Households with a wired radio and intercom system need a room station: a wall intercom panel that plays the master unit's music and calls. People must be able to set the level and see it at a glance, talk to other rooms or the door, and end a call. Someone with full hands must be able to answer. Anyone must be able to stop others listening in until they allow it again.

The master holds the amplifiers and the supply. Six 22 AWG wires reach each station: an audio pair for a 25 ohm load, a control pair, and a talk pair to a low-impedance microphone input. None carries more than 12 V. The installer has only a screwdriver.

The station goes on a steel frame already in the wall, flush with its face. The opening is 112 mm wide and 176 mm high. At mid-height a 16 mm high ear reaches in from each side, leaving 105 mm between them. The ears are tapped No. 6-32, with centres 114.3 mm apart. Rooms are dry and heated; people lean on the panel and children push at it.

The maker assembles electronics and moulds its own plastics. Its tool room builds no tools with moving side cores, and its soldering line takes each board through once.

| Target | Value |
|---|---|
| Yearly volume | 40,000 |
| Works cost | 15 US dollars at most |
| Face | 180 x 235 mm at most, covering 10 mm beyond the opening all round |
| Projection from wall | 25 mm at most |
| Depth behind wall face | 40 mm at most |
| Audio | 7 V rms into 25 ohm (2 W), steady, at any level setting |
| Finger controls | 5 N at most, at least 2 mm travel |
| Push on sound opening | 150 N |
| Push on level control | 100 N |
| Push on any other control | 60 N |

**Design reasoning**

**What the wall allows**

The opening decides the layout. It is 112 mm wide, and everything behind the wall face must pass through it. The pushes all act toward the wall, so the plate should pass them to the wall and frame close to where they land.

The station has no supply of its own, so a separate microphone with its own amplifier is awkward. A moving-coil speaker also works as a low-impedance microphone, so one speaker does both jobs.

**Speaker above, controls below**

A 5 inch, 25 ohm speaker has a basket 111 mm across, which leaves 0.5 mm a side. A larger one does not pass. A 4 inch one does, but has only (102/127)² = 0.65 of the area to move air and pick up voices. Controls beside the speaker lose too: a 45 mm board leaves 67 mm of width, enough only for a very small speaker.

With the speaker on top, 176 − 111 = 65 mm of height remains. The board takes 45 mm and its wiring plug 9.3 mm.

The speaker's 120 mm flange stays in front of the wall, with its front face at 3.5 mm. The magnet then ends 38 − 3.5 = 34.5 mm behind the wall face. A back cover would need wall thickness on both sides of the basket, where there is 0.5 mm. At 12 V none is needed for safety, and leaving it out serves the cost aim.

**A crowned plate with a flat cut across it**

A flat plate 12 mm high would clear the controls, but the backs of its grille grooves would lie at 12 − 3.5 − 2 = 6.5 mm. The cone reaches 4 mm, and I want 3 mm of room in front of it, so no height is left for ribs. A flat plate 22 mm high has the height, but stands out that far along both sides.

I crown the face on a 260 mm radius about an upright axis. It is 22.2 mm high in the middle and about 10 mm at the sides. Ribs behind the middle of the grille can be nearly 10 mm deep.

The controls need a flat. On the crown, the surface at the knob would be 5 mm lower than at the most central key, and each control would need its own stem length. A flat at 12 mm, with a recess 1 mm deep, lets one board carry everything and one cap serve all four keys.

**Letting sound out without side cores**

Eighteen grooves at 6.4 mm pitch leave seventeen louvres. Behind the grooves the louvres are hollow. Each slot breaks through the upper part of a groove's floor and its upper flank into the hollow louvre above. Blades on the core meet the groove steel there, so the tool opens straight. Seen square on, only about 0.7 mm of floor is open, while the throat is about 1.5 mm.

There are 47 slots in three columns, about 1,170 mm in total length, giving roughly 18 cm² of opening. The corners of the field are clipped so that every slot lies inside a baffle ring of 113 mm bore. The ring presses 0.6 mm into the speaker's 2 mm foam and stops sound from leaking round the rim and cancelling. Four bosses stop the flange, so screw torque does not set the squeeze.

**Carrying the pushes**

Four cross ribs, 1.2 mm thick, run from rim to rim and stand on the wall beside the speaker. Two upright ribs back the webs between the slot columns.

The lower two cross ribs join the mounting bosses. These bosses reach down to the frame's ears, so tightening a screw does not bend the plate. At an assumed 300 N of clamp, the seat under the screw head sees 300 / 23 mm² = 13 MPa, and the boss foot less. The screw heads sit in pockets, about 1.4 mm below the crown.

**Level, talk and privacy**

Up and down keys for level would need powered electronics. A 500 ohm wire-wound potentiometer across the audio pair needs none, and its knob shows the setting. An even 100 ohm winding of 5 W would carry only √(5/100) = 0.22 A, which a steady 2 W tone exceeds over about the last 12% of travel before full volume, and the pair would see 20 ohm instead of 25. So the winding has 500 ohm, with thicker wire toward the loud end: its four equal quarters have 12, 28, 80 and 380 ohm. It turns 300 degrees against twenty moulded dots spanning 285.

Three momentary switches serve the two talk keys and end call. A latching one serves privacy. All share a 7 mm body, 2.5 mm stroke and 3 N force. A relay moves both speaker leads from the volume control to the talk pair. A talk key pulls it in, and so can the master, which gives hands-free reply; the latched privacy switch breaks the master's path. The relay and its small parts go on the same board; they are not drawn yet, and their lead holes are left to the track layout.

The four caps are alike, so signs sunk 0.5 mm into the panel above them tell the keys apart: a padlock for privacy, a house for inside talk, a door for door talk and a cross for end call.

Caps and knob are pressed on their stems. By that alone a small child could pull them off and choke on them, so each has a flange at its open end that reaches at least 1 mm behind the edge of its window. The panel is cut back to a 1 mm lip round the knob to make room. At an assumed pull of 90 N, spread round the knob, the lip sees 90 x 1.5 / (64 x 1² / 6) = 13 MPa, against about 40 for ABS at yield; a one-sided pull loads it more and belongs in the pull test.

**One board, one soldering pass**

The board is FR4, 110 x 45 x 1.6 mm. All its parts face the plate and all joints face the wall, so it passes the line once. The potentiometer's 24 mm can overhangs the board's edge, in front of the frame.

Six ST2.2 screws hold the board to posts. The knob is the worst load, 10.3 mm outside the end pair of posts. Board bending is 100 x 10.3 / 17.2 mm³ = 60 MPa, against about 345 for FR4. By leverage about the middle posts, each end post carries 100 x 44.8 / 34.5 / 2 = 65 N, or 65 / 11.4 mm² = 5.7 MPa. The screw threads in it see 65 / (π x 2.2 x 5.6) = 1.7 MPa. Both are low beside ABS's yield.

The six wires go into a pluggable screw terminal. Its screws face the wall, so the installer can wire it in the hand or on the station.

**Making the pieces**

Plate, knob and caps are injection-moulded white ABS, which polishes well and takes thread-forming screws. A pressed steel plate would need its posts and ring added separately; moulding includes them, and 40,000 a year pays for the tool. The plate's skin is 2.2 mm thick and its groove floors 2 mm. The panel is thinned by 0.6 mm around each post against sink marks. The plate's gate is behind the bottom rim, against the wall.

The speaker, relay, switches, potentiometer, terminal block and screws are bought.

**Putting it together**

The board is stuffed, soldered once and fitted with its caps and knob. The plate lies face down; the speaker goes in with four screws. The caps and knob are guided through their windows and the board is screwed down. The two speaker leads, threaded through the board for strain relief and soldered to it by hand after the line, are soldered to the tags. On site, the installer wires the plug, pushes it home and drives two screws.

**Check against the brief**

- Volume: not shown. The processes suit it, with no side cores and one soldering pass, but moulding and assembly times must be worked out.
- Cost: not costed; the bought parts must be priced against the 15 dollars. The missing back cover, straight-opening tools, single cap design and one-pass board serve it.
- Face: met, 160.3 x 209.6 mm of 180 x 235. Cover beyond the opening is 14 mm at the top, the least place, against 10.
- Projection: met, 22.2 mm of 25. Knob and keys stand lower than the crown.
- Depth: met, 34.5 mm of 40.
- Fit in the opening: to be tested. The screws' play in their holes, 0.4 + 0.15 mm, can use up more than the basket's 0.5 mm a side. Basket and frame tolerances must be added up, and the basket narrowed if it can bind.
- Screwdriver only: open. The terminal's screws are slotted, the mounting screws cross-recessed; these must be slotted too if the installer has one blade.
- Audio: to be tested. The pair sees 500 x 25 / 525 = 23.8 ohm at full volume, 5% under 25, and more at lower settings; the buyer must say if the master takes that. The speaker gets 7² / 25 = 1.96 W, so its 2 W must be a steady rating. Each quarter of the 5 W winding may give off 1.25 W, so from the loud end they can carry √(1.25/12) = 0.32, √(1.25/28) = 0.21, √(1.25/80) = 0.125 and √(1.25/380) = 0.057 A. The most they get, when the slider has just entered each, is 7 / 23.8 = 0.29, 7 / 35.8 = 0.20, 7 / 63.7 = 0.11 and 7 / 143.5 = 0.049 A. Such a winding costs more than an even one and must keep to the can, which has only 0.4 mm free above it; its rating is still to be checked with a maker.
- Finger controls: 2.5 mm travel against 2, met. Force is 3 N by the switch rating, to be tested in the assembly. The knob takes 10 / 9 = 1.1 N of 5 by the potentiometer's rating, to be tested there too.
- 150 N on the grille: to be tested. I estimate 0.9 mm of give, against 3 mm to the cone. The cross ribs' stress has yet to be worked out, and they must be thickened if it nears yield.
- 100 N on the knob and 60 N on a key: board and posts hold by the sums above for a central push; off-centre pushes, the panel's bending and the stops inside the potentiometer and switches are to be tested.
- Talking, ending a call, hands-free reply and privacy: missed so far. The relay's coil voltage, and how three keys and the master share one control pair, have to be worked out with the master's circuit. Then the tracks can be laid out and the station tested on a master.

Some weak spots remain. The potentiometer has no bush, so side loads on the knob go into its soldered pins and tabs; unless these are shown to hold, a bushed type must replace it. The flanges that hold the caps and knob against a child's pull must still be proved by a pull test before release. The signs above the keys are white on white, like the dots, and hard to see in poor light. The level can't be read at a glance there, so dots, dimple and signs need a dark fill. Changing a speaker needs a soldering iron. No pegs locate the board, and the mounting screws have no washers. The gap round a key grows from about 0.4 mm at the back of its window at rest to 0.8 mm at the face when pressed, because the caps taper. Nothing is sealed, so the station suits dry inside walls only.

design.py (build123d, millimetres) builds the pieces and their assembly, and ends with product, the parts list, where each made piece names the folder of its shop programs. Its other words: bodies: what moves as one, the first standing still; joins: how the copies of a body hold; joints: a tree, each at 0 in the pose drawn; holds_by: the pair that keeps a setting, or hand, or load; cables: drawn only; order: each copy with the way it comes from, and how far; show: about six seconds of the product at work; stands: false if it is held, hung or bolted down; mounted: what a wall, door or bench holds; yearly: how many are made in a year; spec: the ratings, loads, sizes and flows of such a product.

FILE: design.py
"""Flush-mounted intercom room station. In each piece x runs across, y up and z out of the wall."""
import functools
import math

from build123d import *


# Faceplate
width, height, crown, crown_r = 160.3, 209.6, 22.2, 260
corner_r, edge_r, draft = 9, 6, 3
wall, floor, rib, boss_draft = 2.2, 2, 1.2, 0.6
run_out = 0.05  # rounded edges meet the crown this far short of their tangent
flat_z = 12  # level of the control field, and of the ramps on which the grooves run out
crown_axis = Axis((0, 0, crown - crown_r), (0, 1, 0))

# Grille
grooves, groove_top, pitch = 18, 194, 6.4
groove_w, groove_depth, groove_draft, louvre_r = 2.6, 3.5, 5, 0.8
groove_y = [groove_top - row * pitch for row in range(grooves)]
slot_l, slot_web = 26, 3
side_slots = [0, 19.5, *[slot_l] * 12, 22, 14, 0]  # their lengths, from the second groove down
trough_w, slot_rise, slot_w = 4.8, 1.85, 2.7  # each slot opens up into the hollow louvre above it
web_x = (slot_l + slot_web) / 2  # a rib backs each web between the slots
cross_rib_y = [groove_y[row] - 0.3 for row in (8, 9, 13, 14)]  # two behind the middle of the grille, two that hold the mounting bosses
rib_z = 7  # the ribs stay 3 clear of the cone

# Control field
field_y, field_h, field_slope, field_r = 42, 49, 25, 1.5
recess_w, recess_h, recess_depth = 134.5, 41.5, 1
panel_z = flat_z - recess_depth
key_x, window_w, window_h = (-19.8, 6.5, 27.4, 48.3), 17.6, 10.9
knob_x, knob_hole = -51.3, 20.4
sign_y = 10.5  # the keys' signs stand this far above their middles
dots, dot_r, dot_d, dot_depth, dot_arc = 20, 12.7, 1, 0.5, 285

# Mounting screws, No. 6-32 UNC x 1-1/4 in, on 4-1/2 in centres. All that goes into the wall passes between them, within 111 x 171 mm;
# the frame's flanges lie under the bosses
mount_span, pocket_d, seat_z = 114.3, 8.2, 11.6
mount_at = [(side * mount_span / 2, groove_y[13] - pitch / 2) for side in (-1, 1)]
mount_d, mount_head = 3.5, (6.9, 2.8)
mount_l, mount_hole, mount_boss = 31.8, 4.3, 7.6

# Key cap and knob
cap_base, cap_top, cap_h, cap_z, cap_r = (16.8, 10.2), (16, 8.6), 11.3, 7.2, 0.5
dish_r, dish_depth = 18, 0.6
cap_wall, cap_roof, socket_wall, socket_depth = 1, 1.8, 1.05, 5.5
knob_d, knob_top_d, knob_rim, knob_h, knob_z, knob_r = 19.4, 18, 9, 10.8, 8.7, 0.8
flange_w, cap_flange, knob_flange, knob_lip = 1.5, 1, 0.9, 1  # flanges behind the panel keep a child from pulling caps and knob off
dimple_angle, dimple_r, dimple_depth = 14.5, 3.6, 0.6
knob_set = 127.5
knob_wall, hub_wall, hub_depth = 1.7, 1.4, 7
grip, socket_play = 0.2, 0.15  # across a socket: its crush ribs are this tight, its walls this loose
lead_in = 0.5  # chamfer on the mouths of sockets and screw bosses

# Speaker, 5 inch (127 mm across its screw holes), and its seat
speaker_y, speaker_z, speaker_d, speaker_bcd, speaker_depth = 139.5, 3.5, 120, 127, 38
basket_t, gasket_t, squeeze, magnet_d, ring_d = 0.8, 2, 0.6, 45, 113
ring_z = speaker_z + gasket_t - squeeze
tag_x, tag_y, tag_z = 8, -44, -19
ear = speaker_bcd / 2 * math.cos(math.radians(45))
speaker_at = [(i * ear, speaker_y + j * ear) for i in (-1, 1) for j in (-1, 1)]
screw_d, screw_l, screw_head, screw_hole, pilot_d, boss_d = 2.9, 9.5, (5.5, 2.4), 3.2, 2.45, 5.8

# Circuit board, placed from the middle of the control field; the potentiometer overhangs its edge, in front of the wall's face
board_w, board_bottom, board_top, board_t, board_z = 110, -18, 27, 1.6, 0.8
post_at = [(x, y) for x in (-41, -6.5, 38) for y in (-12.5, 12.5)]
board_screw_d, board_screw_head, board_hole, post_pilot, post_d = 2.2, (4.2, 1.8), 2.4, 1.85, 4.4
moat_d, moat_depth = 8, 0.6  # the panel is thinned in and around each post, against sink marks
lead_at, lead_hole, lead_d = [(-18.6, 10.7), (-18.6, 22.3)], 1, 1.4
relief_step, relief_hole = -4, 1.7  # each lead is threaded through the board before it is soldered
pin_d, pin_hole, pin_l = 0.8, 1, 3

# Upright 7 x 7 mm two-pole push switch with a 2.8 mm square stem
switch_w, switch_h, stem, stroke = 7, 7, 2.8, 2.5
switch_pins = [(x, y) for y in (2.5, -2.5) for x in (-2, 0, 2)]
stem_top = cap_z + cap_h - cap_roof - board_z

# Potentiometer, flat 24 mm can, 6 mm shaft flatted to 4.5
can_d, can_h, shaft_d, shaft_flat, pot_travel = 24, 7.5, 6, 4.5, 300
pot_pins = [(15, -5), (15, 0), (15, 5), (0, 10), (0, -10)]
shaft_top = knob_z + knob_h - knob_wall - 0.3 - board_z

# Six-way pluggable screw terminal block, 3.5 mm pitch, at the board's top edge
ways, way_pitch, header_x, header_row, header_hole = 6, 3.5, -42, -8, 1.2
header_size, plug_size, nose_size = (22.4, 9.2, 7.25), (21, 9.3, 11.1), (21, 6.8, 5.6)
header_pins = [((n - (ways - 1) / 2) * way_pitch, header_row) for n in range(ways)]

UP = (Align.CENTER, Align.CENTER, Align.MIN)
DOWN = (Align.CENTER, Align.CENTER, Align.MAX)


def lean(angle, depth):
    return depth * math.tan(math.radians(angle))


def trough(y, z, wide, deep, angle):
    """A section with its floor at z and walls that open upward."""
    half, flare = wide / 2, lean(angle, deep)
    return Polygon((y - half, z), (y + half, z), (y + half + flare, z + deep), (y - half - flare, z + deep), align=None)


def along_crown(section, level):
    """The section swept along the crown, until it runs out on a flat at that level."""
    with BuildPart() as swept:
        revolve(section.rotate(crown_axis, -25).faces(), crown_axis, 50)
        split(bisect_by=Plane.XY.offset(level))
    return swept.part


def barrel(inset):
    """The crowned body of the faceplate, or the hollow inside it."""
    with BuildPart() as body:
        with BuildSketch(), Locations((0, height / 2)):
            RectangleRounded(width - 2 * inset, height - 2 * inset, corner_r - inset)
        extrude(amount=crown + 1, taper=draft)
        with Locations(crown_axis.position):
            Cylinder(crown_r - inset, 3 * height, rotation=(90, 0, 0), mode=Mode.INTERSECT)
        fillet(body.faces().sort_by(Axis.Z)[-1].edges(), edge_r - inset)
    return body.part


def groove_cut():
    """The grooves between the round-edged louvres."""
    with BuildSketch(Plane.YZ) as section:
        for y in groove_y:
            trough(y, crown - groove_depth, groove_w, groove_depth + 1, groove_draft)
        trough(height / 2, crown + run_out, height, 2, 0)
        fillet(section.vertices().group_by(Axis.Y)[1].sort_by(Axis.X)[1:-1], louvre_r)
    return along_crown(section.sketch, flat_z)


def field_cut():
    """The flat across the crown, between two sloping banks with rounded tops."""
    with BuildPart() as cut:
        with Locations((0, field_y)):
            Box(width, 2 * field_h, 2 * crown, align=UP)
        with Locations(crown_axis.position):
            Cylinder(crown_r + run_out, 3 * height, rotation=(90, 0, 0), mode=Mode.SUBTRACT)
        with BuildSketch(Plane.YZ):
            trough(field_y, 0, field_h - 2 * lean(field_slope, flat_z), crown + 1, field_slope)
        extrude(amount=width / 2, both=True)
        fillet(cut.edges().filter_by(GeomType.ELLIPSE), field_r)
        split(bisect_by=Plane.XY.offset(flat_z))
    return cut.part


@functools.cache
def faceplate_outside():
    """The solid plate with all that is sunk into its front."""
    with BuildPart() as plate:
        add(barrel(0))
        add(groove_cut(), mode=Mode.SUBTRACT)
        add(field_cut(), mode=Mode.SUBTRACT)
        with BuildSketch(Plane.XY.offset(flat_z)), Locations((0, field_y)):
            Rectangle(recess_w, recess_h)
        extrude(amount=-recess_depth, taper=draft, mode=Mode.SUBTRACT)
        with BuildSketch(Plane.XY.offset(panel_z)):
            with Locations([(x, field_y) for x in key_x]):
                Rectangle(window_w, window_h)
            with Locations((knob_x, field_y)):
                Circle(knob_hole / 2)
        extrude(amount=-wall, taper=1, mode=Mode.SUBTRACT)
        with Locations((knob_x, field_y, panel_z)):
            with PolarLocations(dot_r, dots, 90 - dot_arc / 2, dot_arc, endpoint=True):
                Hole(dot_d / 2, dot_depth)
        with BuildSketch(Plane.XY.offset(panel_z)), Locations((0, field_y + sign_y)):
            with Locations((key_x[0], 0.6)):  # padlock: privacy
                Circle(1.9)
                Circle(1.1, mode=Mode.SUBTRACT)
            with Locations((key_x[0], -1.2)):
                Rectangle(5, 3.6)
            with Locations((key_x[1], 0)):  # house: inside talk
                Polygon((-2.5, -3), (2.5, -3), (2.5, 0.3), (0, 3), (-2.5, 0.3), align=None)
            with Locations((key_x[2], 0)):  # door: door talk
                Rectangle(3.8, 6)
            with Locations((key_x[2] + 1, 0)):
                Circle(0.45, mode=Mode.SUBTRACT)
            with Locations((key_x[3], 0)):  # cross: end call
                Rectangle(7, 1.2, rotation=45)
                Rectangle(7, 1.2, rotation=-45)
        extrude(amount=-dot_depth, mode=Mode.SUBTRACT)
        with Locations([(x, y, seat_z) for x, y in mount_at]):
            Cone(pocket_d / 2, pocket_d / 2 + lean(draft, crown), crown, align=UP, mode=Mode.SUBTRACT)
    return plate.part


def groove_walls():
    """The troughs that stand behind the grooves and leave the louvres hollow. A sound slot takes out a length of a trough's top side."""
    with BuildSketch(Plane.YZ) as section:
        for y in groove_y:
            trough(y, crown - groove_depth - floor, trough_w, groove_depth + floor, groove_draft)
    troughs = along_crown(section.sketch, flat_z - floor)
    with BuildPart() as walls:
        add(troughs)
        with BuildSketch(Plane.XY.offset(flat_z)):
            for y, side_l in zip(groove_y[1:], side_slots):
                with Locations((0, y + slot_rise)):
                    Rectangle(slot_l, slot_w)
                    if side_l:
                        with GridLocations(slot_l + 2 * slot_web + side_l, 0, 2, 1):
                            Rectangle(side_l, slot_w)
        extrude(amount=crown - flat_z, taper=1, mode=Mode.SUBTRACT)
    return walls.part


def boss(d, pilot, length):
    """A tube for a tapping screw, with its chamfered mouth at z = 0."""
    taper = lean(boss_draft, length)
    with BuildPart() as tube:
        Cone(d / 2, d / 2 + taper, length, align=UP)
        Cone(pilot / 2, pilot / 2 - taper, length, align=UP, mode=Mode.SUBTRACT)
        chamfer(tube.edges().group_by(Axis.Z)[0].sort_by(SortBy.RADIUS)[0], lead_in)
    return tube.part


def grille_ribs():
    """Cross ribs run from rim to rim and stand on the wall beside the speaker; upright ones back the webs, from the control field to the top rim."""
    with BuildPart() as ribs:
        with BuildSketch(Plane.YZ):
            for y in cross_rib_y:
                trough(y, 0, rib, crown, boss_draft)
        extrude(amount=width / 2, both=True)
        with Locations((0, speaker_y)):
            Cone(speaker_d / 2 + 2.5, speaker_d / 2 + 2, rib_z, align=UP, mode=Mode.SUBTRACT)
        with BuildSketch(Plane.XY.offset(rib_z)), Locations([(x, field_y + field_h / 2) for x in (-web_x, web_x)]):
            Rectangle(rib, height - field_y, align=(Align.CENTER, Align.MIN))
        extrude(amount=crown - rib_z, taper=-boss_draft)
    return ribs.part


def faceplate_hollow():
    """The room behind the plate, around its floors, ribs and bosses."""
    with BuildPart() as room:
        add(barrel(wall))
        add(groove_walls(), mode=Mode.SUBTRACT)
        with BuildSketch(Plane.YZ):  # back of the control field
            trough(field_y, flat_z - wall, field_h + floor, crown, field_slope)
        extrude(amount=width, both=True, mode=Mode.SUBTRACT)
        with BuildSketch(Plane.XY.offset(flat_z - wall)), Locations((0, field_y)):
            Rectangle(recess_w + 2 * floor, recess_h + 2 * floor)
        extrude(amount=-recess_depth, taper=45, mode=Mode.SUBTRACT)
        with BuildSketch(Plane.YZ):  # baffle ring
            trough(speaker_y + (ring_d + rib) / 2, ring_z, rib, crown, boss_draft)
        revolve(axis=Axis((0, speaker_y, 0), (0, 0, 1)), mode=Mode.SUBTRACT)
        add(grille_ribs(), mode=Mode.SUBTRACT)
        for z, d in ((0, mount_boss), (seat_z - floor, pocket_d + 2 * rib)):
            with Locations([(x, y, z) for x, y in mount_at]):
                Cone(d / 2, d / 2 + lean(boss_draft, crown), crown, align=UP, mode=Mode.SUBTRACT)
        with Locations([(x, y, speaker_z) for x, y in speaker_at]):  # cored right up to the louvre's skin
            add(boss(boss_d, pilot_d, crown), mode=Mode.SUBTRACT)
    return room.part


def make_faceplate():
    with BuildPart() as plate:
        add(faceplate_outside())
        add(faceplate_hollow(), mode=Mode.SUBTRACT)
        with Locations((knob_x, field_y, panel_z - wall)):  # room for the knob's flange, under a lip
            Cone(knob_hole / 2 + flange_w, knob_hole / 2 + flange_w - lean(boss_draft, wall - knob_lip), wall - knob_lip, align=UP, mode=Mode.SUBTRACT)
        with Locations([(x, field_y + y, panel_z - wall) for x, y in post_at]):
            Cone(moat_d / 2, post_d / 2 + moat_depth, moat_depth, align=UP, mode=Mode.SUBTRACT)
        with Locations([(x, field_y + y, board_z) for x, y in post_at]):
            add(boss(post_d, post_pilot, panel_z - wall + moat_depth - board_z))
        with Locations(mount_at):
            Cone(mount_hole / 2 + lean(boss_draft, seat_z), mount_hole / 2, seat_z, align=UP, mode=Mode.SUBTRACT)
    return plate.part


def ribbed_socket(section, crests, depth):
    """A socket for a stem of that section, mouth at z = 0. Sharp ribs line it like a straight knurl, and crush as the stem goes in."""
    mouth = offset(section, socket_play / 2, kind=Kind.INTERSECTION)
    with BuildPart() as socket:
        extrude(mouth, depth, taper=boss_draft)
        with BuildSketch(), Locations(crests), Locations((-grip / 2, 0)):
            Polygon((0, 0), (0.5, -0.3), (0.5, 0.3), align=None)
        extrude(amount=depth, mode=Mode.SUBTRACT)
        extrude(offset(mouth, lead_in, kind=Kind.INTERSECTION), 2.5 * lead_in, taper=30)  # leads the stem in, and on over the ribs
    return socket.part


def cap_outside():
    """A tapered key with a dished face."""
    with BuildPart() as cap:
        for z, size in ((0, cap_base), (cap_h, cap_top)):
            with BuildSketch(Plane.XY.offset(z)):
                Rectangle(*size)
        loft(ruled=True)
        with Locations((0, 0, cap_h - dish_depth + dish_r)):
            Cylinder(dish_r, 2 * cap_base[0], rotation=(0, 90, 180), mode=Mode.SUBTRACT)
        fillet(cap.edges().filter_by_position(Axis.Z, 1, cap_h), cap_r)
        with BuildSketch():  # flange that stays behind the panel
            RectangleRounded(cap_base[0] + 2 * flange_w, cap_base[1] + 2 * flange_w, flange_w)
        extrude(amount=cap_flange, taper=draft)
    return cap.part


def make_key_cap():
    roof_z = cap_h - cap_roof
    socket = ribbed_socket(Rectangle(stem, stem), PolarLocations(stem / 2, 4).locations, socket_depth)
    with BuildPart() as cap:
        add(cap_outside())
        for z in (0, roof_z):
            with BuildSketch(Plane.XY.offset(z)):
                RectangleRounded(*(b + (t - b) * z / cap_h - 2 * cap_wall for b, t in zip(cap_base, cap_top)), 0.5)
        loft(ruled=True, mode=Mode.SUBTRACT)
        with BuildSketch(Plane.XY.offset(roof_z)):  # socket for the stem
            Rectangle(stem + 2 * socket_wall, stem + 2 * socket_wall)
        extrude(amount=-socket_depth, taper=boss_draft)
        fillet(cap.edges().filter_by_position(Axis.Z, roof_z - 0.01, roof_z + 0.01), 0.25)
        with Locations((0, 0, roof_z - socket_depth)):
            add(socket, mode=Mode.SUBTRACT)
    return cap.part


def dome(inset):
    """The body of the knob, or the hollow inside it."""
    with BuildPart() as body:
        with BuildSketch(Plane.XZ) as half:
            with BuildLine():
                side = Polyline((0, knob_h - inset), (0, 0), (knob_d / 2 - inset, 0), (knob_top_d / 2 - inset, knob_rim - inset * 0.7))
                TangentArc(side @ 0, side @ 1, tangent=(1, 0))
            make_face()
            fillet(half.vertices().sort_by(Axis.Y)[-2], knob_r)
        revolve(axis=Axis.Z)
    return body.part


def knob_outside():
    rise = knob_h - knob_rim
    dome_r = knob_top_d ** 2 / (8 * rise) + rise / 2
    with BuildPart() as knob:
        add(dome(0))
        with Locations(Location((0, 0, knob_h - dome_r), (-dimple_angle, 0, 0))), Locations((0, 0, dome_r + dimple_r - dimple_depth)):
            Sphere(dimple_r, rotation=(0, 90, 180), mode=Mode.SUBTRACT)
        Cone(knob_d / 2 + flange_w, knob_d / 2 + flange_w - lean(draft, knob_flange), knob_flange, align=UP)  # stays behind the panel
    return knob.part


def make_knob():
    """The socket takes a 6 mm shaft flatted to 4.5; its flat lies opposite the dimple."""
    seat, flat_y = shaft_top + board_z - knob_z, shaft_d / 2 - shaft_flat
    with BuildSketch() as flatted:
        Circle(shaft_d / 2)
        with Locations((0, -shaft_flat)):
            Rectangle(shaft_d, shaft_d, mode=Mode.SUBTRACT)
    crests = [*PolarLocations(shaft_d / 2, 3, 30, 180).locations, *(Location((x, flat_y), -90) for x in (-1.8, 1.8))]
    socket = ribbed_socket(flatted.sketch, crests, hub_depth)
    hub = offset(flatted.sketch, hub_wall).moved(Pos(0, 0, seat + 0.5))
    with BuildPart() as knob:
        add(knob_outside())
        add(dome(knob_wall), mode=Mode.SUBTRACT)
        extrude(hub, -hub_depth - 0.5, taper=boss_draft)
        with Locations((0, 0, seat - hub_depth)):
            add(socket, mode=Mode.SUBTRACT)
    return knob.part


def make_board():
    with BuildPart() as board:
        with BuildSketch():
            with Locations((0, (board_bottom + board_top) / 2)):
                Rectangle(board_w, board_top - board_bottom)
            with Locations(post_at):
                Circle(board_hole / 2, mode=Mode.SUBTRACT)
            with Locations((header_x, board_top)), Locations(header_pins):
                Circle(header_hole / 2, mode=Mode.SUBTRACT)
            with Locations([(x, 0) for x in key_x]), Locations(switch_pins):
                Circle(pin_hole / 2, mode=Mode.SUBTRACT)
            with Locations((knob_x, 0)), Locations(pot_pins):
                Circle(pin_hole / 2, mode=Mode.SUBTRACT)
            with Locations(lead_at):
                Circle(lead_hole / 2, mode=Mode.SUBTRACT)
                with Locations((relief_step, 0)):
                    Circle(relief_hole / 2, mode=Mode.SUBTRACT)
        extrude(amount=board_t)
    return board.part


def plug_nose():
    """The part of the plug that goes into the header, with its two latching pips."""
    with BuildPart() as nose:
        with Locations((0, -nose_size[1] / 2, header_size[2] / 2)):
            Box(*nose_size)
            with Locations((0, 0, nose_size[2] / 2 - 0.6)), GridLocations(3 * way_pitch, 0, 2, 1):
                Cylinder(1, 2, rotation=(0, 90, 0))
    return nose.part


def make_terminal_header():
    """The right-angle header on the board. Its mouth is at y = 0."""
    with BuildPart() as header:
        Box(*header_size, align=(Align.CENTER, Align.MAX, Align.MIN))
        add(plug_nose(), mode=Mode.SUBTRACT)
        with Locations(header_pins):
            Cylinder(pin_d / 2, pin_l, align=DOWN)
    return header.part


def make_terminal_plug():
    """Each wire goes into a cage of its own, which a sunk screw draws shut. The screws face the wall."""
    back_z = header_size[2] - plug_size[2]
    with BuildPart() as plug:
        with Locations((0, plug_size[1] / 2, back_z)):
            Box(*plug_size, align=UP)
            with GridLocations(way_pitch, 0, ways, 1):
                Cylinder(1.4, 2, align=UP, mode=Mode.SUBTRACT)
                Box(2.8, 0.5, 2.7, align=UP, mode=Mode.SUBTRACT)
        with Locations((0, plug_size[1], header_size[2] / 2)), GridLocations(way_pitch, 0, ways, 1):
            Box(2.6, 14, 3, mode=Mode.SUBTRACT)
        add(plug_nose())
    return plug.part


def make_speaker():
    """Basket, magnet and solder tags. The flange's front is z = 0."""
    neck_z = 12 - speaker_depth
    with BuildPart() as speaker:
        with BuildSketch(Plane.XZ):
            Polygon((ring_d / 2 - 1, 0), (ring_d / 2 - 1, -4), (magnet_d / 2, neck_z + 3), (magnet_d / 2, -speaker_depth), (0, -speaker_depth), (0, neck_z),
                    (magnet_d / 2 - basket_t, neck_z), (magnet_d / 2 - basket_t, neck_z + 3.5), (ring_d / 2 - 1 - basket_t, -3.5), (ring_d / 2 - 1 - basket_t, 0), align=None)
        revolve(axis=Axis.Z)
        with BuildSketch():
            Circle(speaker_d / 2)
            RectangleRounded(2 * ear + 9, 2 * ear + 9, 4.5)
            Circle(ring_d / 2 - 1 - basket_t, mode=Mode.SUBTRACT)
            with GridLocations(2 * ear, 2 * ear, 2, 2):
                Circle(screw_hole / 2, mode=Mode.SUBTRACT)
        extrude(amount=-basket_t)
        with BuildSketch(), PolarLocations(0, 4, 45):
            SlotArc(CenterArc((0, 0), 40, -18, 36, mode=Mode.PRIVATE), 20)
        extrude(amount=neck_z, mode=Mode.SUBTRACT)
        with Locations((0, tag_y + 7, tag_z)):  # the strip that insulates the tags is drawn as part of the basket
            Box(2 * tag_x + 6, 6, 1.5, align=UP)
            Box(6, 3, 4.5, align=UP)
        with Locations((0, tag_y + 2, tag_z)), GridLocations(2 * tag_x, 0, 2, 1):
            Box(3, 7, 0.5, align=UP)
    return speaker.part


def make_speaker_cone():
    """Paper cone with its dust cap."""
    with BuildPart() as cone:
        with BuildSketch(Plane.XZ):
            Polygon((0, -13), (6, -14), (10, -17), (50, 0.5), (55, 0.5), (55, 0), (50, 0), (10, -17.6), (6, -14.6), (0, -13.5), align=None)
        revolve(axis=Axis.Z)
    return cone.part


def make_speaker_gasket():
    """The foam on the speaker's rim, at its free thickness."""
    with BuildPart() as gasket:
        Cylinder(speaker_d / 2 - 0.5, gasket_t, align=UP)
        Hole(55)
    return gasket.part


def make_switch():
    with BuildPart() as switch:
        Box(switch_w, switch_w, switch_h, align=UP)
        with Locations((0, 0, 1)):
            Box(stem + 0.1, stem + 0.1, switch_h, align=UP, mode=Mode.SUBTRACT)
        with Locations(switch_pins):
            Cylinder(pin_d / 2, pin_l, align=DOWN)
    return switch.part


def make_plunger():
    with BuildPart() as plunger:
        with Locations((0, 0, stem_top)):
            Box(stem, stem, stem_top - stroke - 1, align=DOWN)
    return plunger.part

def make_potentiometer():
    with BuildPart() as pot:
        with BuildSketch():
            Circle(can_d / 2)
            Rectangle(pot_pins[0][0] + 1.5, 13, align=(Align.MIN, Align.CENTER))
        extrude(amount=3)
        Cylinder(can_d / 2, can_h, align=UP)
        with Locations((0, 0, 1)):
            Cylinder(shaft_d / 2 + 0.03, can_h, align=UP, mode=Mode.SUBTRACT)
        with Locations(pot_pins):
            Cylinder(pin_d / 2, pin_l, align=DOWN)
    return pot.part


def make_shaft():
    with BuildPart() as shaft:
        with Locations((0, 0, shaft_top)):
            Cylinder(shaft_d / 2, shaft_top - 1, align=DOWN)
        with Locations((0, -shaft_flat, shaft_top)):
            Box(shaft_d, shaft_d, hub_depth + 1, align=DOWN, mode=Mode.SUBTRACT)
    return shaft.part


def pan_screw(d, length, head, point):
    """Cross-recessed pan head screw; point is the length of its taper and the diameter of its tip."""
    head_d, head_h = head
    with BuildPart() as screw:
        with BuildSketch(Plane.XZ):
            with BuildLine():
                side = Polyline((0, head_h), (0, -length), (point[1] / 2, -length), (d / 2, point[0] - length), (d / 2, 0), (head_d / 2, 0), (head_d / 2, 0.4 * head_h))
                TangentArc(side @ 0, side @ 1, tangent=(1, 0))
            make_face()
        revolve(axis=Axis.Z)
        for plane in (Plane.XZ, Plane.YZ):
            with BuildSketch(plane):
                trough(0, 0.3 * head_h, 0.3 * d, head_h, 35)
            extrude(amount=0.12 * d, both=True, mode=Mode.SUBTRACT)
    return screw.part


def make_mounting_screw():
    return pan_screw(mount_d, mount_l, mount_head, (0.5, 2.6))


def make_speaker_screw():
    return pan_screw(screw_d, screw_l, screw_head, (2.3, 0.6))


def make_board_screw():
    return pan_screw(board_screw_d, screw_l, board_screw_head, (1.8, 0.4))


on_wall = Location((0, 0, 0), (90, 0, 0))
on_field = on_wall * Pos(0, field_y)
on_board = on_field * Pos(0, 0, board_z)
on_speaker = on_wall * Pos(0, speaker_y, speaker_z)
from_behind = Rot(180, 0, 0)

if __name__ == "__main__":
    cap, switch, plunger = make_key_cap(), make_switch(), make_plunger()
    mounting_screw, speaker_screw, board_screw = make_mounting_screw(), make_speaker_screw(), make_board_screw()
    assembly = Compound(children=[
        on_wall * make_faceplate(),  # Faceplate-1
        on_field * Pos(knob_x, 0, knob_z) * Rot(0, 0, knob_set) * make_knob(),  # Knob-1
        *[on_field * Pos(x, 0, cap_z) * cap for x in key_x],  # Key cap
        *[on_wall * Pos(x, y, seat_z) * mounting_screw for x, y in mount_at],  # Mounting screw
        on_speaker * make_speaker(),  # Speaker-1
        on_speaker * make_speaker_cone(),  # Speaker cone-1
        on_speaker * make_speaker_gasket(),  # Speaker gasket-1
        *[on_wall * Pos(x, y, speaker_z - basket_t) * from_behind * speaker_screw for x, y in speaker_at],  # Speaker screw
        on_board * Pos(0, 0, -board_t) * make_board(),  # Circuit board-1
        *[on_board * Pos(x, y, -board_t) * from_behind * board_screw for x, y in post_at],  # Board screw
        on_board * Pos(key_x[0], 0) * switch,  # Privacy switch-1
        on_board * Pos(key_x[0], 0) * plunger,  # Privacy plunger-1
        *[on_board * Pos(x, 0) * switch for x in key_x[1:]],  # Key switch
        *[on_board * Pos(x, 0) * plunger for x in key_x[1:]],  # Key plunger
        on_board * Pos(knob_x, 0) * make_potentiometer(),  # Potentiometer-1
        on_board * Pos(knob_x, 0) * Rot(0, 0, knob_set) * make_shaft(),  # Potentiometer shaft-1
        on_board * Pos(header_x, board_top) * make_terminal_header(),  # Terminal header-1
        on_board * Pos(header_x, board_top) * make_terminal_plug(),  # Terminal plug-1
    ])


def copies(name, count):
    return [f"{name}-{n + 1}" for n in range(count)]


def point(place, x, y, z=0):
    return list((place * Pos(x, y, z)).position)


front, back, up, left, white = [0, -1, 0], [0, 1, 0], [0, 0, 1], [-1, 0, 0], "#eeebe5 plastic"
keys, caps = ["privacy", "inside talk", "door talk", "end call"], copies("Key cap", 4)
switches, plungers = ["Privacy switch-1", *copies("Key switch", 3)], ["Privacy plunger-1", *copies("Key plunger", 3)]
speaker_unit = "loudspeaker 5 inch, 25 ohm 2 W, 120 mm frame, four holes on 127 mm, foam rim gasket"
latching_unit = "PCB push switch 7 x 7 mm, 2P2T, push-on push-off, 30 V 0.3 A, 2.5 mm stroke, 3 N"
momentary_unit = "PCB push switch 7 x 7 mm, 2P2T, momentary with return spring, 30 V 0.3 A, 2.5 mm stroke, 3 N"
pot_unit = "PCB potentiometer 24 x 7.5 mm, wire-wound, 500 ohm 5 W in four equal quarters of 12, 28, 80 and 380 ohm from the clockwise end, 300 degrees, 10 mN m, 6 mm D shaft, flat at 90 degrees to the pins at mid travel"
terminal_unit = "pluggable screw terminal block with 270 degree PCB header, 6 ways, 3.5 mm pitch, rising cages for 28 to 16 AWG, 160 V 8 A"

product = {
    "name": "Flush-mounted intercom room station",
    "yearly": 40000,
    "pieces": {
        "Faceplate": {"folder": "faceplate", "material": "ABS", "finish": white},
        "Knob": {"folder": "knob", "material": "ABS", "finish": white},
        "Key cap": {"folder": "key_cap", "material": "ABS", "finish": white},
        "Circuit board": {"folder": "circuit_board", "material": "FR4", "finish": "green plastic"},
        "Terminal header": {"bought": terminal_unit, "material": "PA6", "finish": "green plastic", "grams": 1.7},
        "Terminal plug": {"bought": terminal_unit, "material": "PA6", "finish": "green plastic", "grams": 4.3},
        "Speaker": {"bought": speaker_unit, "material": "steel", "finish": "zinc steel", "grams": 210},
        "Speaker cone": {"bought": speaker_unit, "material": "card", "finish": "black paper", "grams": 5},
        "Speaker gasket": {"bought": speaker_unit, "material": "foam", "finish": "black foam", "grams": 0.5},
        "Privacy switch": {"bought": latching_unit, "material": "PBT", "finish": "grey plastic", "grams": 1.5},
        "Privacy plunger": {"bought": latching_unit, "material": "acetal", "finish": "white plastic", "grams": 0.3},
        "Key switch": {"bought": momentary_unit, "material": "PBT", "finish": "grey plastic", "grams": 1.5},
        "Key plunger": {"bought": momentary_unit, "material": "acetal", "finish": "white plastic", "grams": 0.3},
        "Potentiometer": {"bought": pot_unit, "material": "steel", "finish": "zinc steel", "grams": 14},
        "Potentiometer shaft": {"bought": pot_unit, "material": "PA6", "finish": "white plastic", "grams": 1},
        "Mounting screw": {"bought": "pan head machine screw No. 6-32 UNC x 1-1/4 in, cross recess", "material": "steel", "finish": "chrome",
                           "threads": [{"male": True, "d": mount_d, "pitch": 0.794, "from": [0, 0, 0], "to": [0, 0, -mount_l]}]},
        "Speaker screw": {"bought": f"TAPPING {screw_d}x{screw_l}"},
        "Board screw": {"bought": f"TAPPING {board_screw_d}x{screw_l}"},
    },
    "bodies": {"station": ["Faceplate-1"], "knob": ["Knob-1", "Potentiometer shaft-1"],
               **{f"{key} key": [cap, plunger] for key, cap, plunger in zip(keys, caps, plungers)}},
    "joins": [["Knob-1", "Potentiometer shaft-1", "press"], ["Terminal plug-1", "Terminal header-1", "snap"],
              *[[cap, plunger, "press"] for cap, plunger in zip(caps, plungers)],
              *[[part, "Circuit board-1", "solder"] for part in (*switches, "Potentiometer-1", "Terminal header-1")]],
    "joints": [{"name": "volume", "type": "hinge", "on": "station", "moves": "knob", "at": point(on_board, knob_x, 0, can_h), "axis": back,
                "range": [knob_set - pot_travel / 2, knob_set + pot_travel / 2], "holds_by": ["Potentiometer shaft-1", "Potentiometer-1"]},  # friction, stops and retaining ring are in the can
               *[{"name": key, "type": "slide", "on": "station", "moves": f"{key} key", "at": point(on_board, x, 0, switch_h), "axis": back, "range": [0, stroke],
                  "holds_by": [plungers[0], switches[0]] if key == "privacy" else "hand"}  # each switch has its own return spring
                 for key, x in zip(keys, key_x)]],
    "cables": [{"d": lead_d, "finish": f"{colour} plastic",
                "through": [["station", point(on_board, x, y), front],
                            ["station", point(on_board, x + relief_step / 2, y, 3), left],
                            ["station", point(on_board, x + relief_step, y), back],
                            ["station", point(on_board, x + relief_step, y, -2 * board_t), back],
                            ["station", point(on_speaker, tag, tag_y - 15, tag_z - 3), up],
                            ["station", point(on_speaker, tag, tag_y, tag_z), up]]}
               for colour, (x, y), tag in zip(("red", "black"), lead_at, (tag_x, -tag_x))],
    "order": [
        {"put": ["Faceplate-1"]},
        {"put": ["Speaker-1", "Speaker cone-1", "Speaker gasket-1"], "from": back, "travel": 30},
        {"put": copies("Speaker screw", len(speaker_at)), "from": back, "travel": 50},
        {"group": "controls", "steps": [
            {"put": ["Circuit board-1"]},
            *[{"put": [switch, plunger], "from": front, "travel": 20} for switch, plunger in zip(switches, plungers)],
            {"put": ["Potentiometer-1", "Potentiometer shaft-1"], "from": front, "travel": 25},
            {"put": ["Terminal header-1"], "from": front, "travel": 20},
            {"put": caps, "from": front, "travel": 20},
            {"put": ["Knob-1"], "from": front, "travel": 25}]},
        {"put": ["@controls"], "from": back, "travel": 60},
        {"put": copies("Board screw", len(post_at)), "from": back, "travel": 30},
        {"put": ["Terminal plug-1"], "path": [[0, 0, nose_size[1] + 0.5], [0, 50, 0]]},
        {"put": copies("Mounting screw", 2), "from": front, "travel": 50}],
    "show": [{"move": {"volume": 200}, "seconds": 1.5},
             *[{"move": {key: depth}, "seconds": 0.45} for key in keys[1:] for depth in (stroke, 0)],
             {"move": {"privacy": stroke}, "seconds": 0.4}, {"move": {"privacy": stroke - 1}, "seconds": 0.3},  # latched
             {"move": {"volume": 0}, "seconds": 1},
             {"move": {"privacy": stroke}, "seconds": 0.3}, {"move": {"privacy": 0}, "seconds": 0.3}],
    "stands": False,
    "mounted": ["Faceplate-1", *copies("Mounting screw", 2)],  # the screws go into a wall frame that is sold separately
    "spec": {"size": [width, None, height], "mates": [["Faceplate-1", f"holes {mount_span}"]],
             "volts": 12, "watts": 2,  # 12 V on the control and talk pairs; the 2 W come as 7 V of audio
             "loads": [{"on": "Key cap-4", "newtons": 60, "way": back}, {"on": "Knob-1", "newtons": 100, "way": back},
                       {"on": "Faceplate-1", "newtons": 150, "way": back, "at": point(on_wall, 0, speaker_y, crown)}]},
}
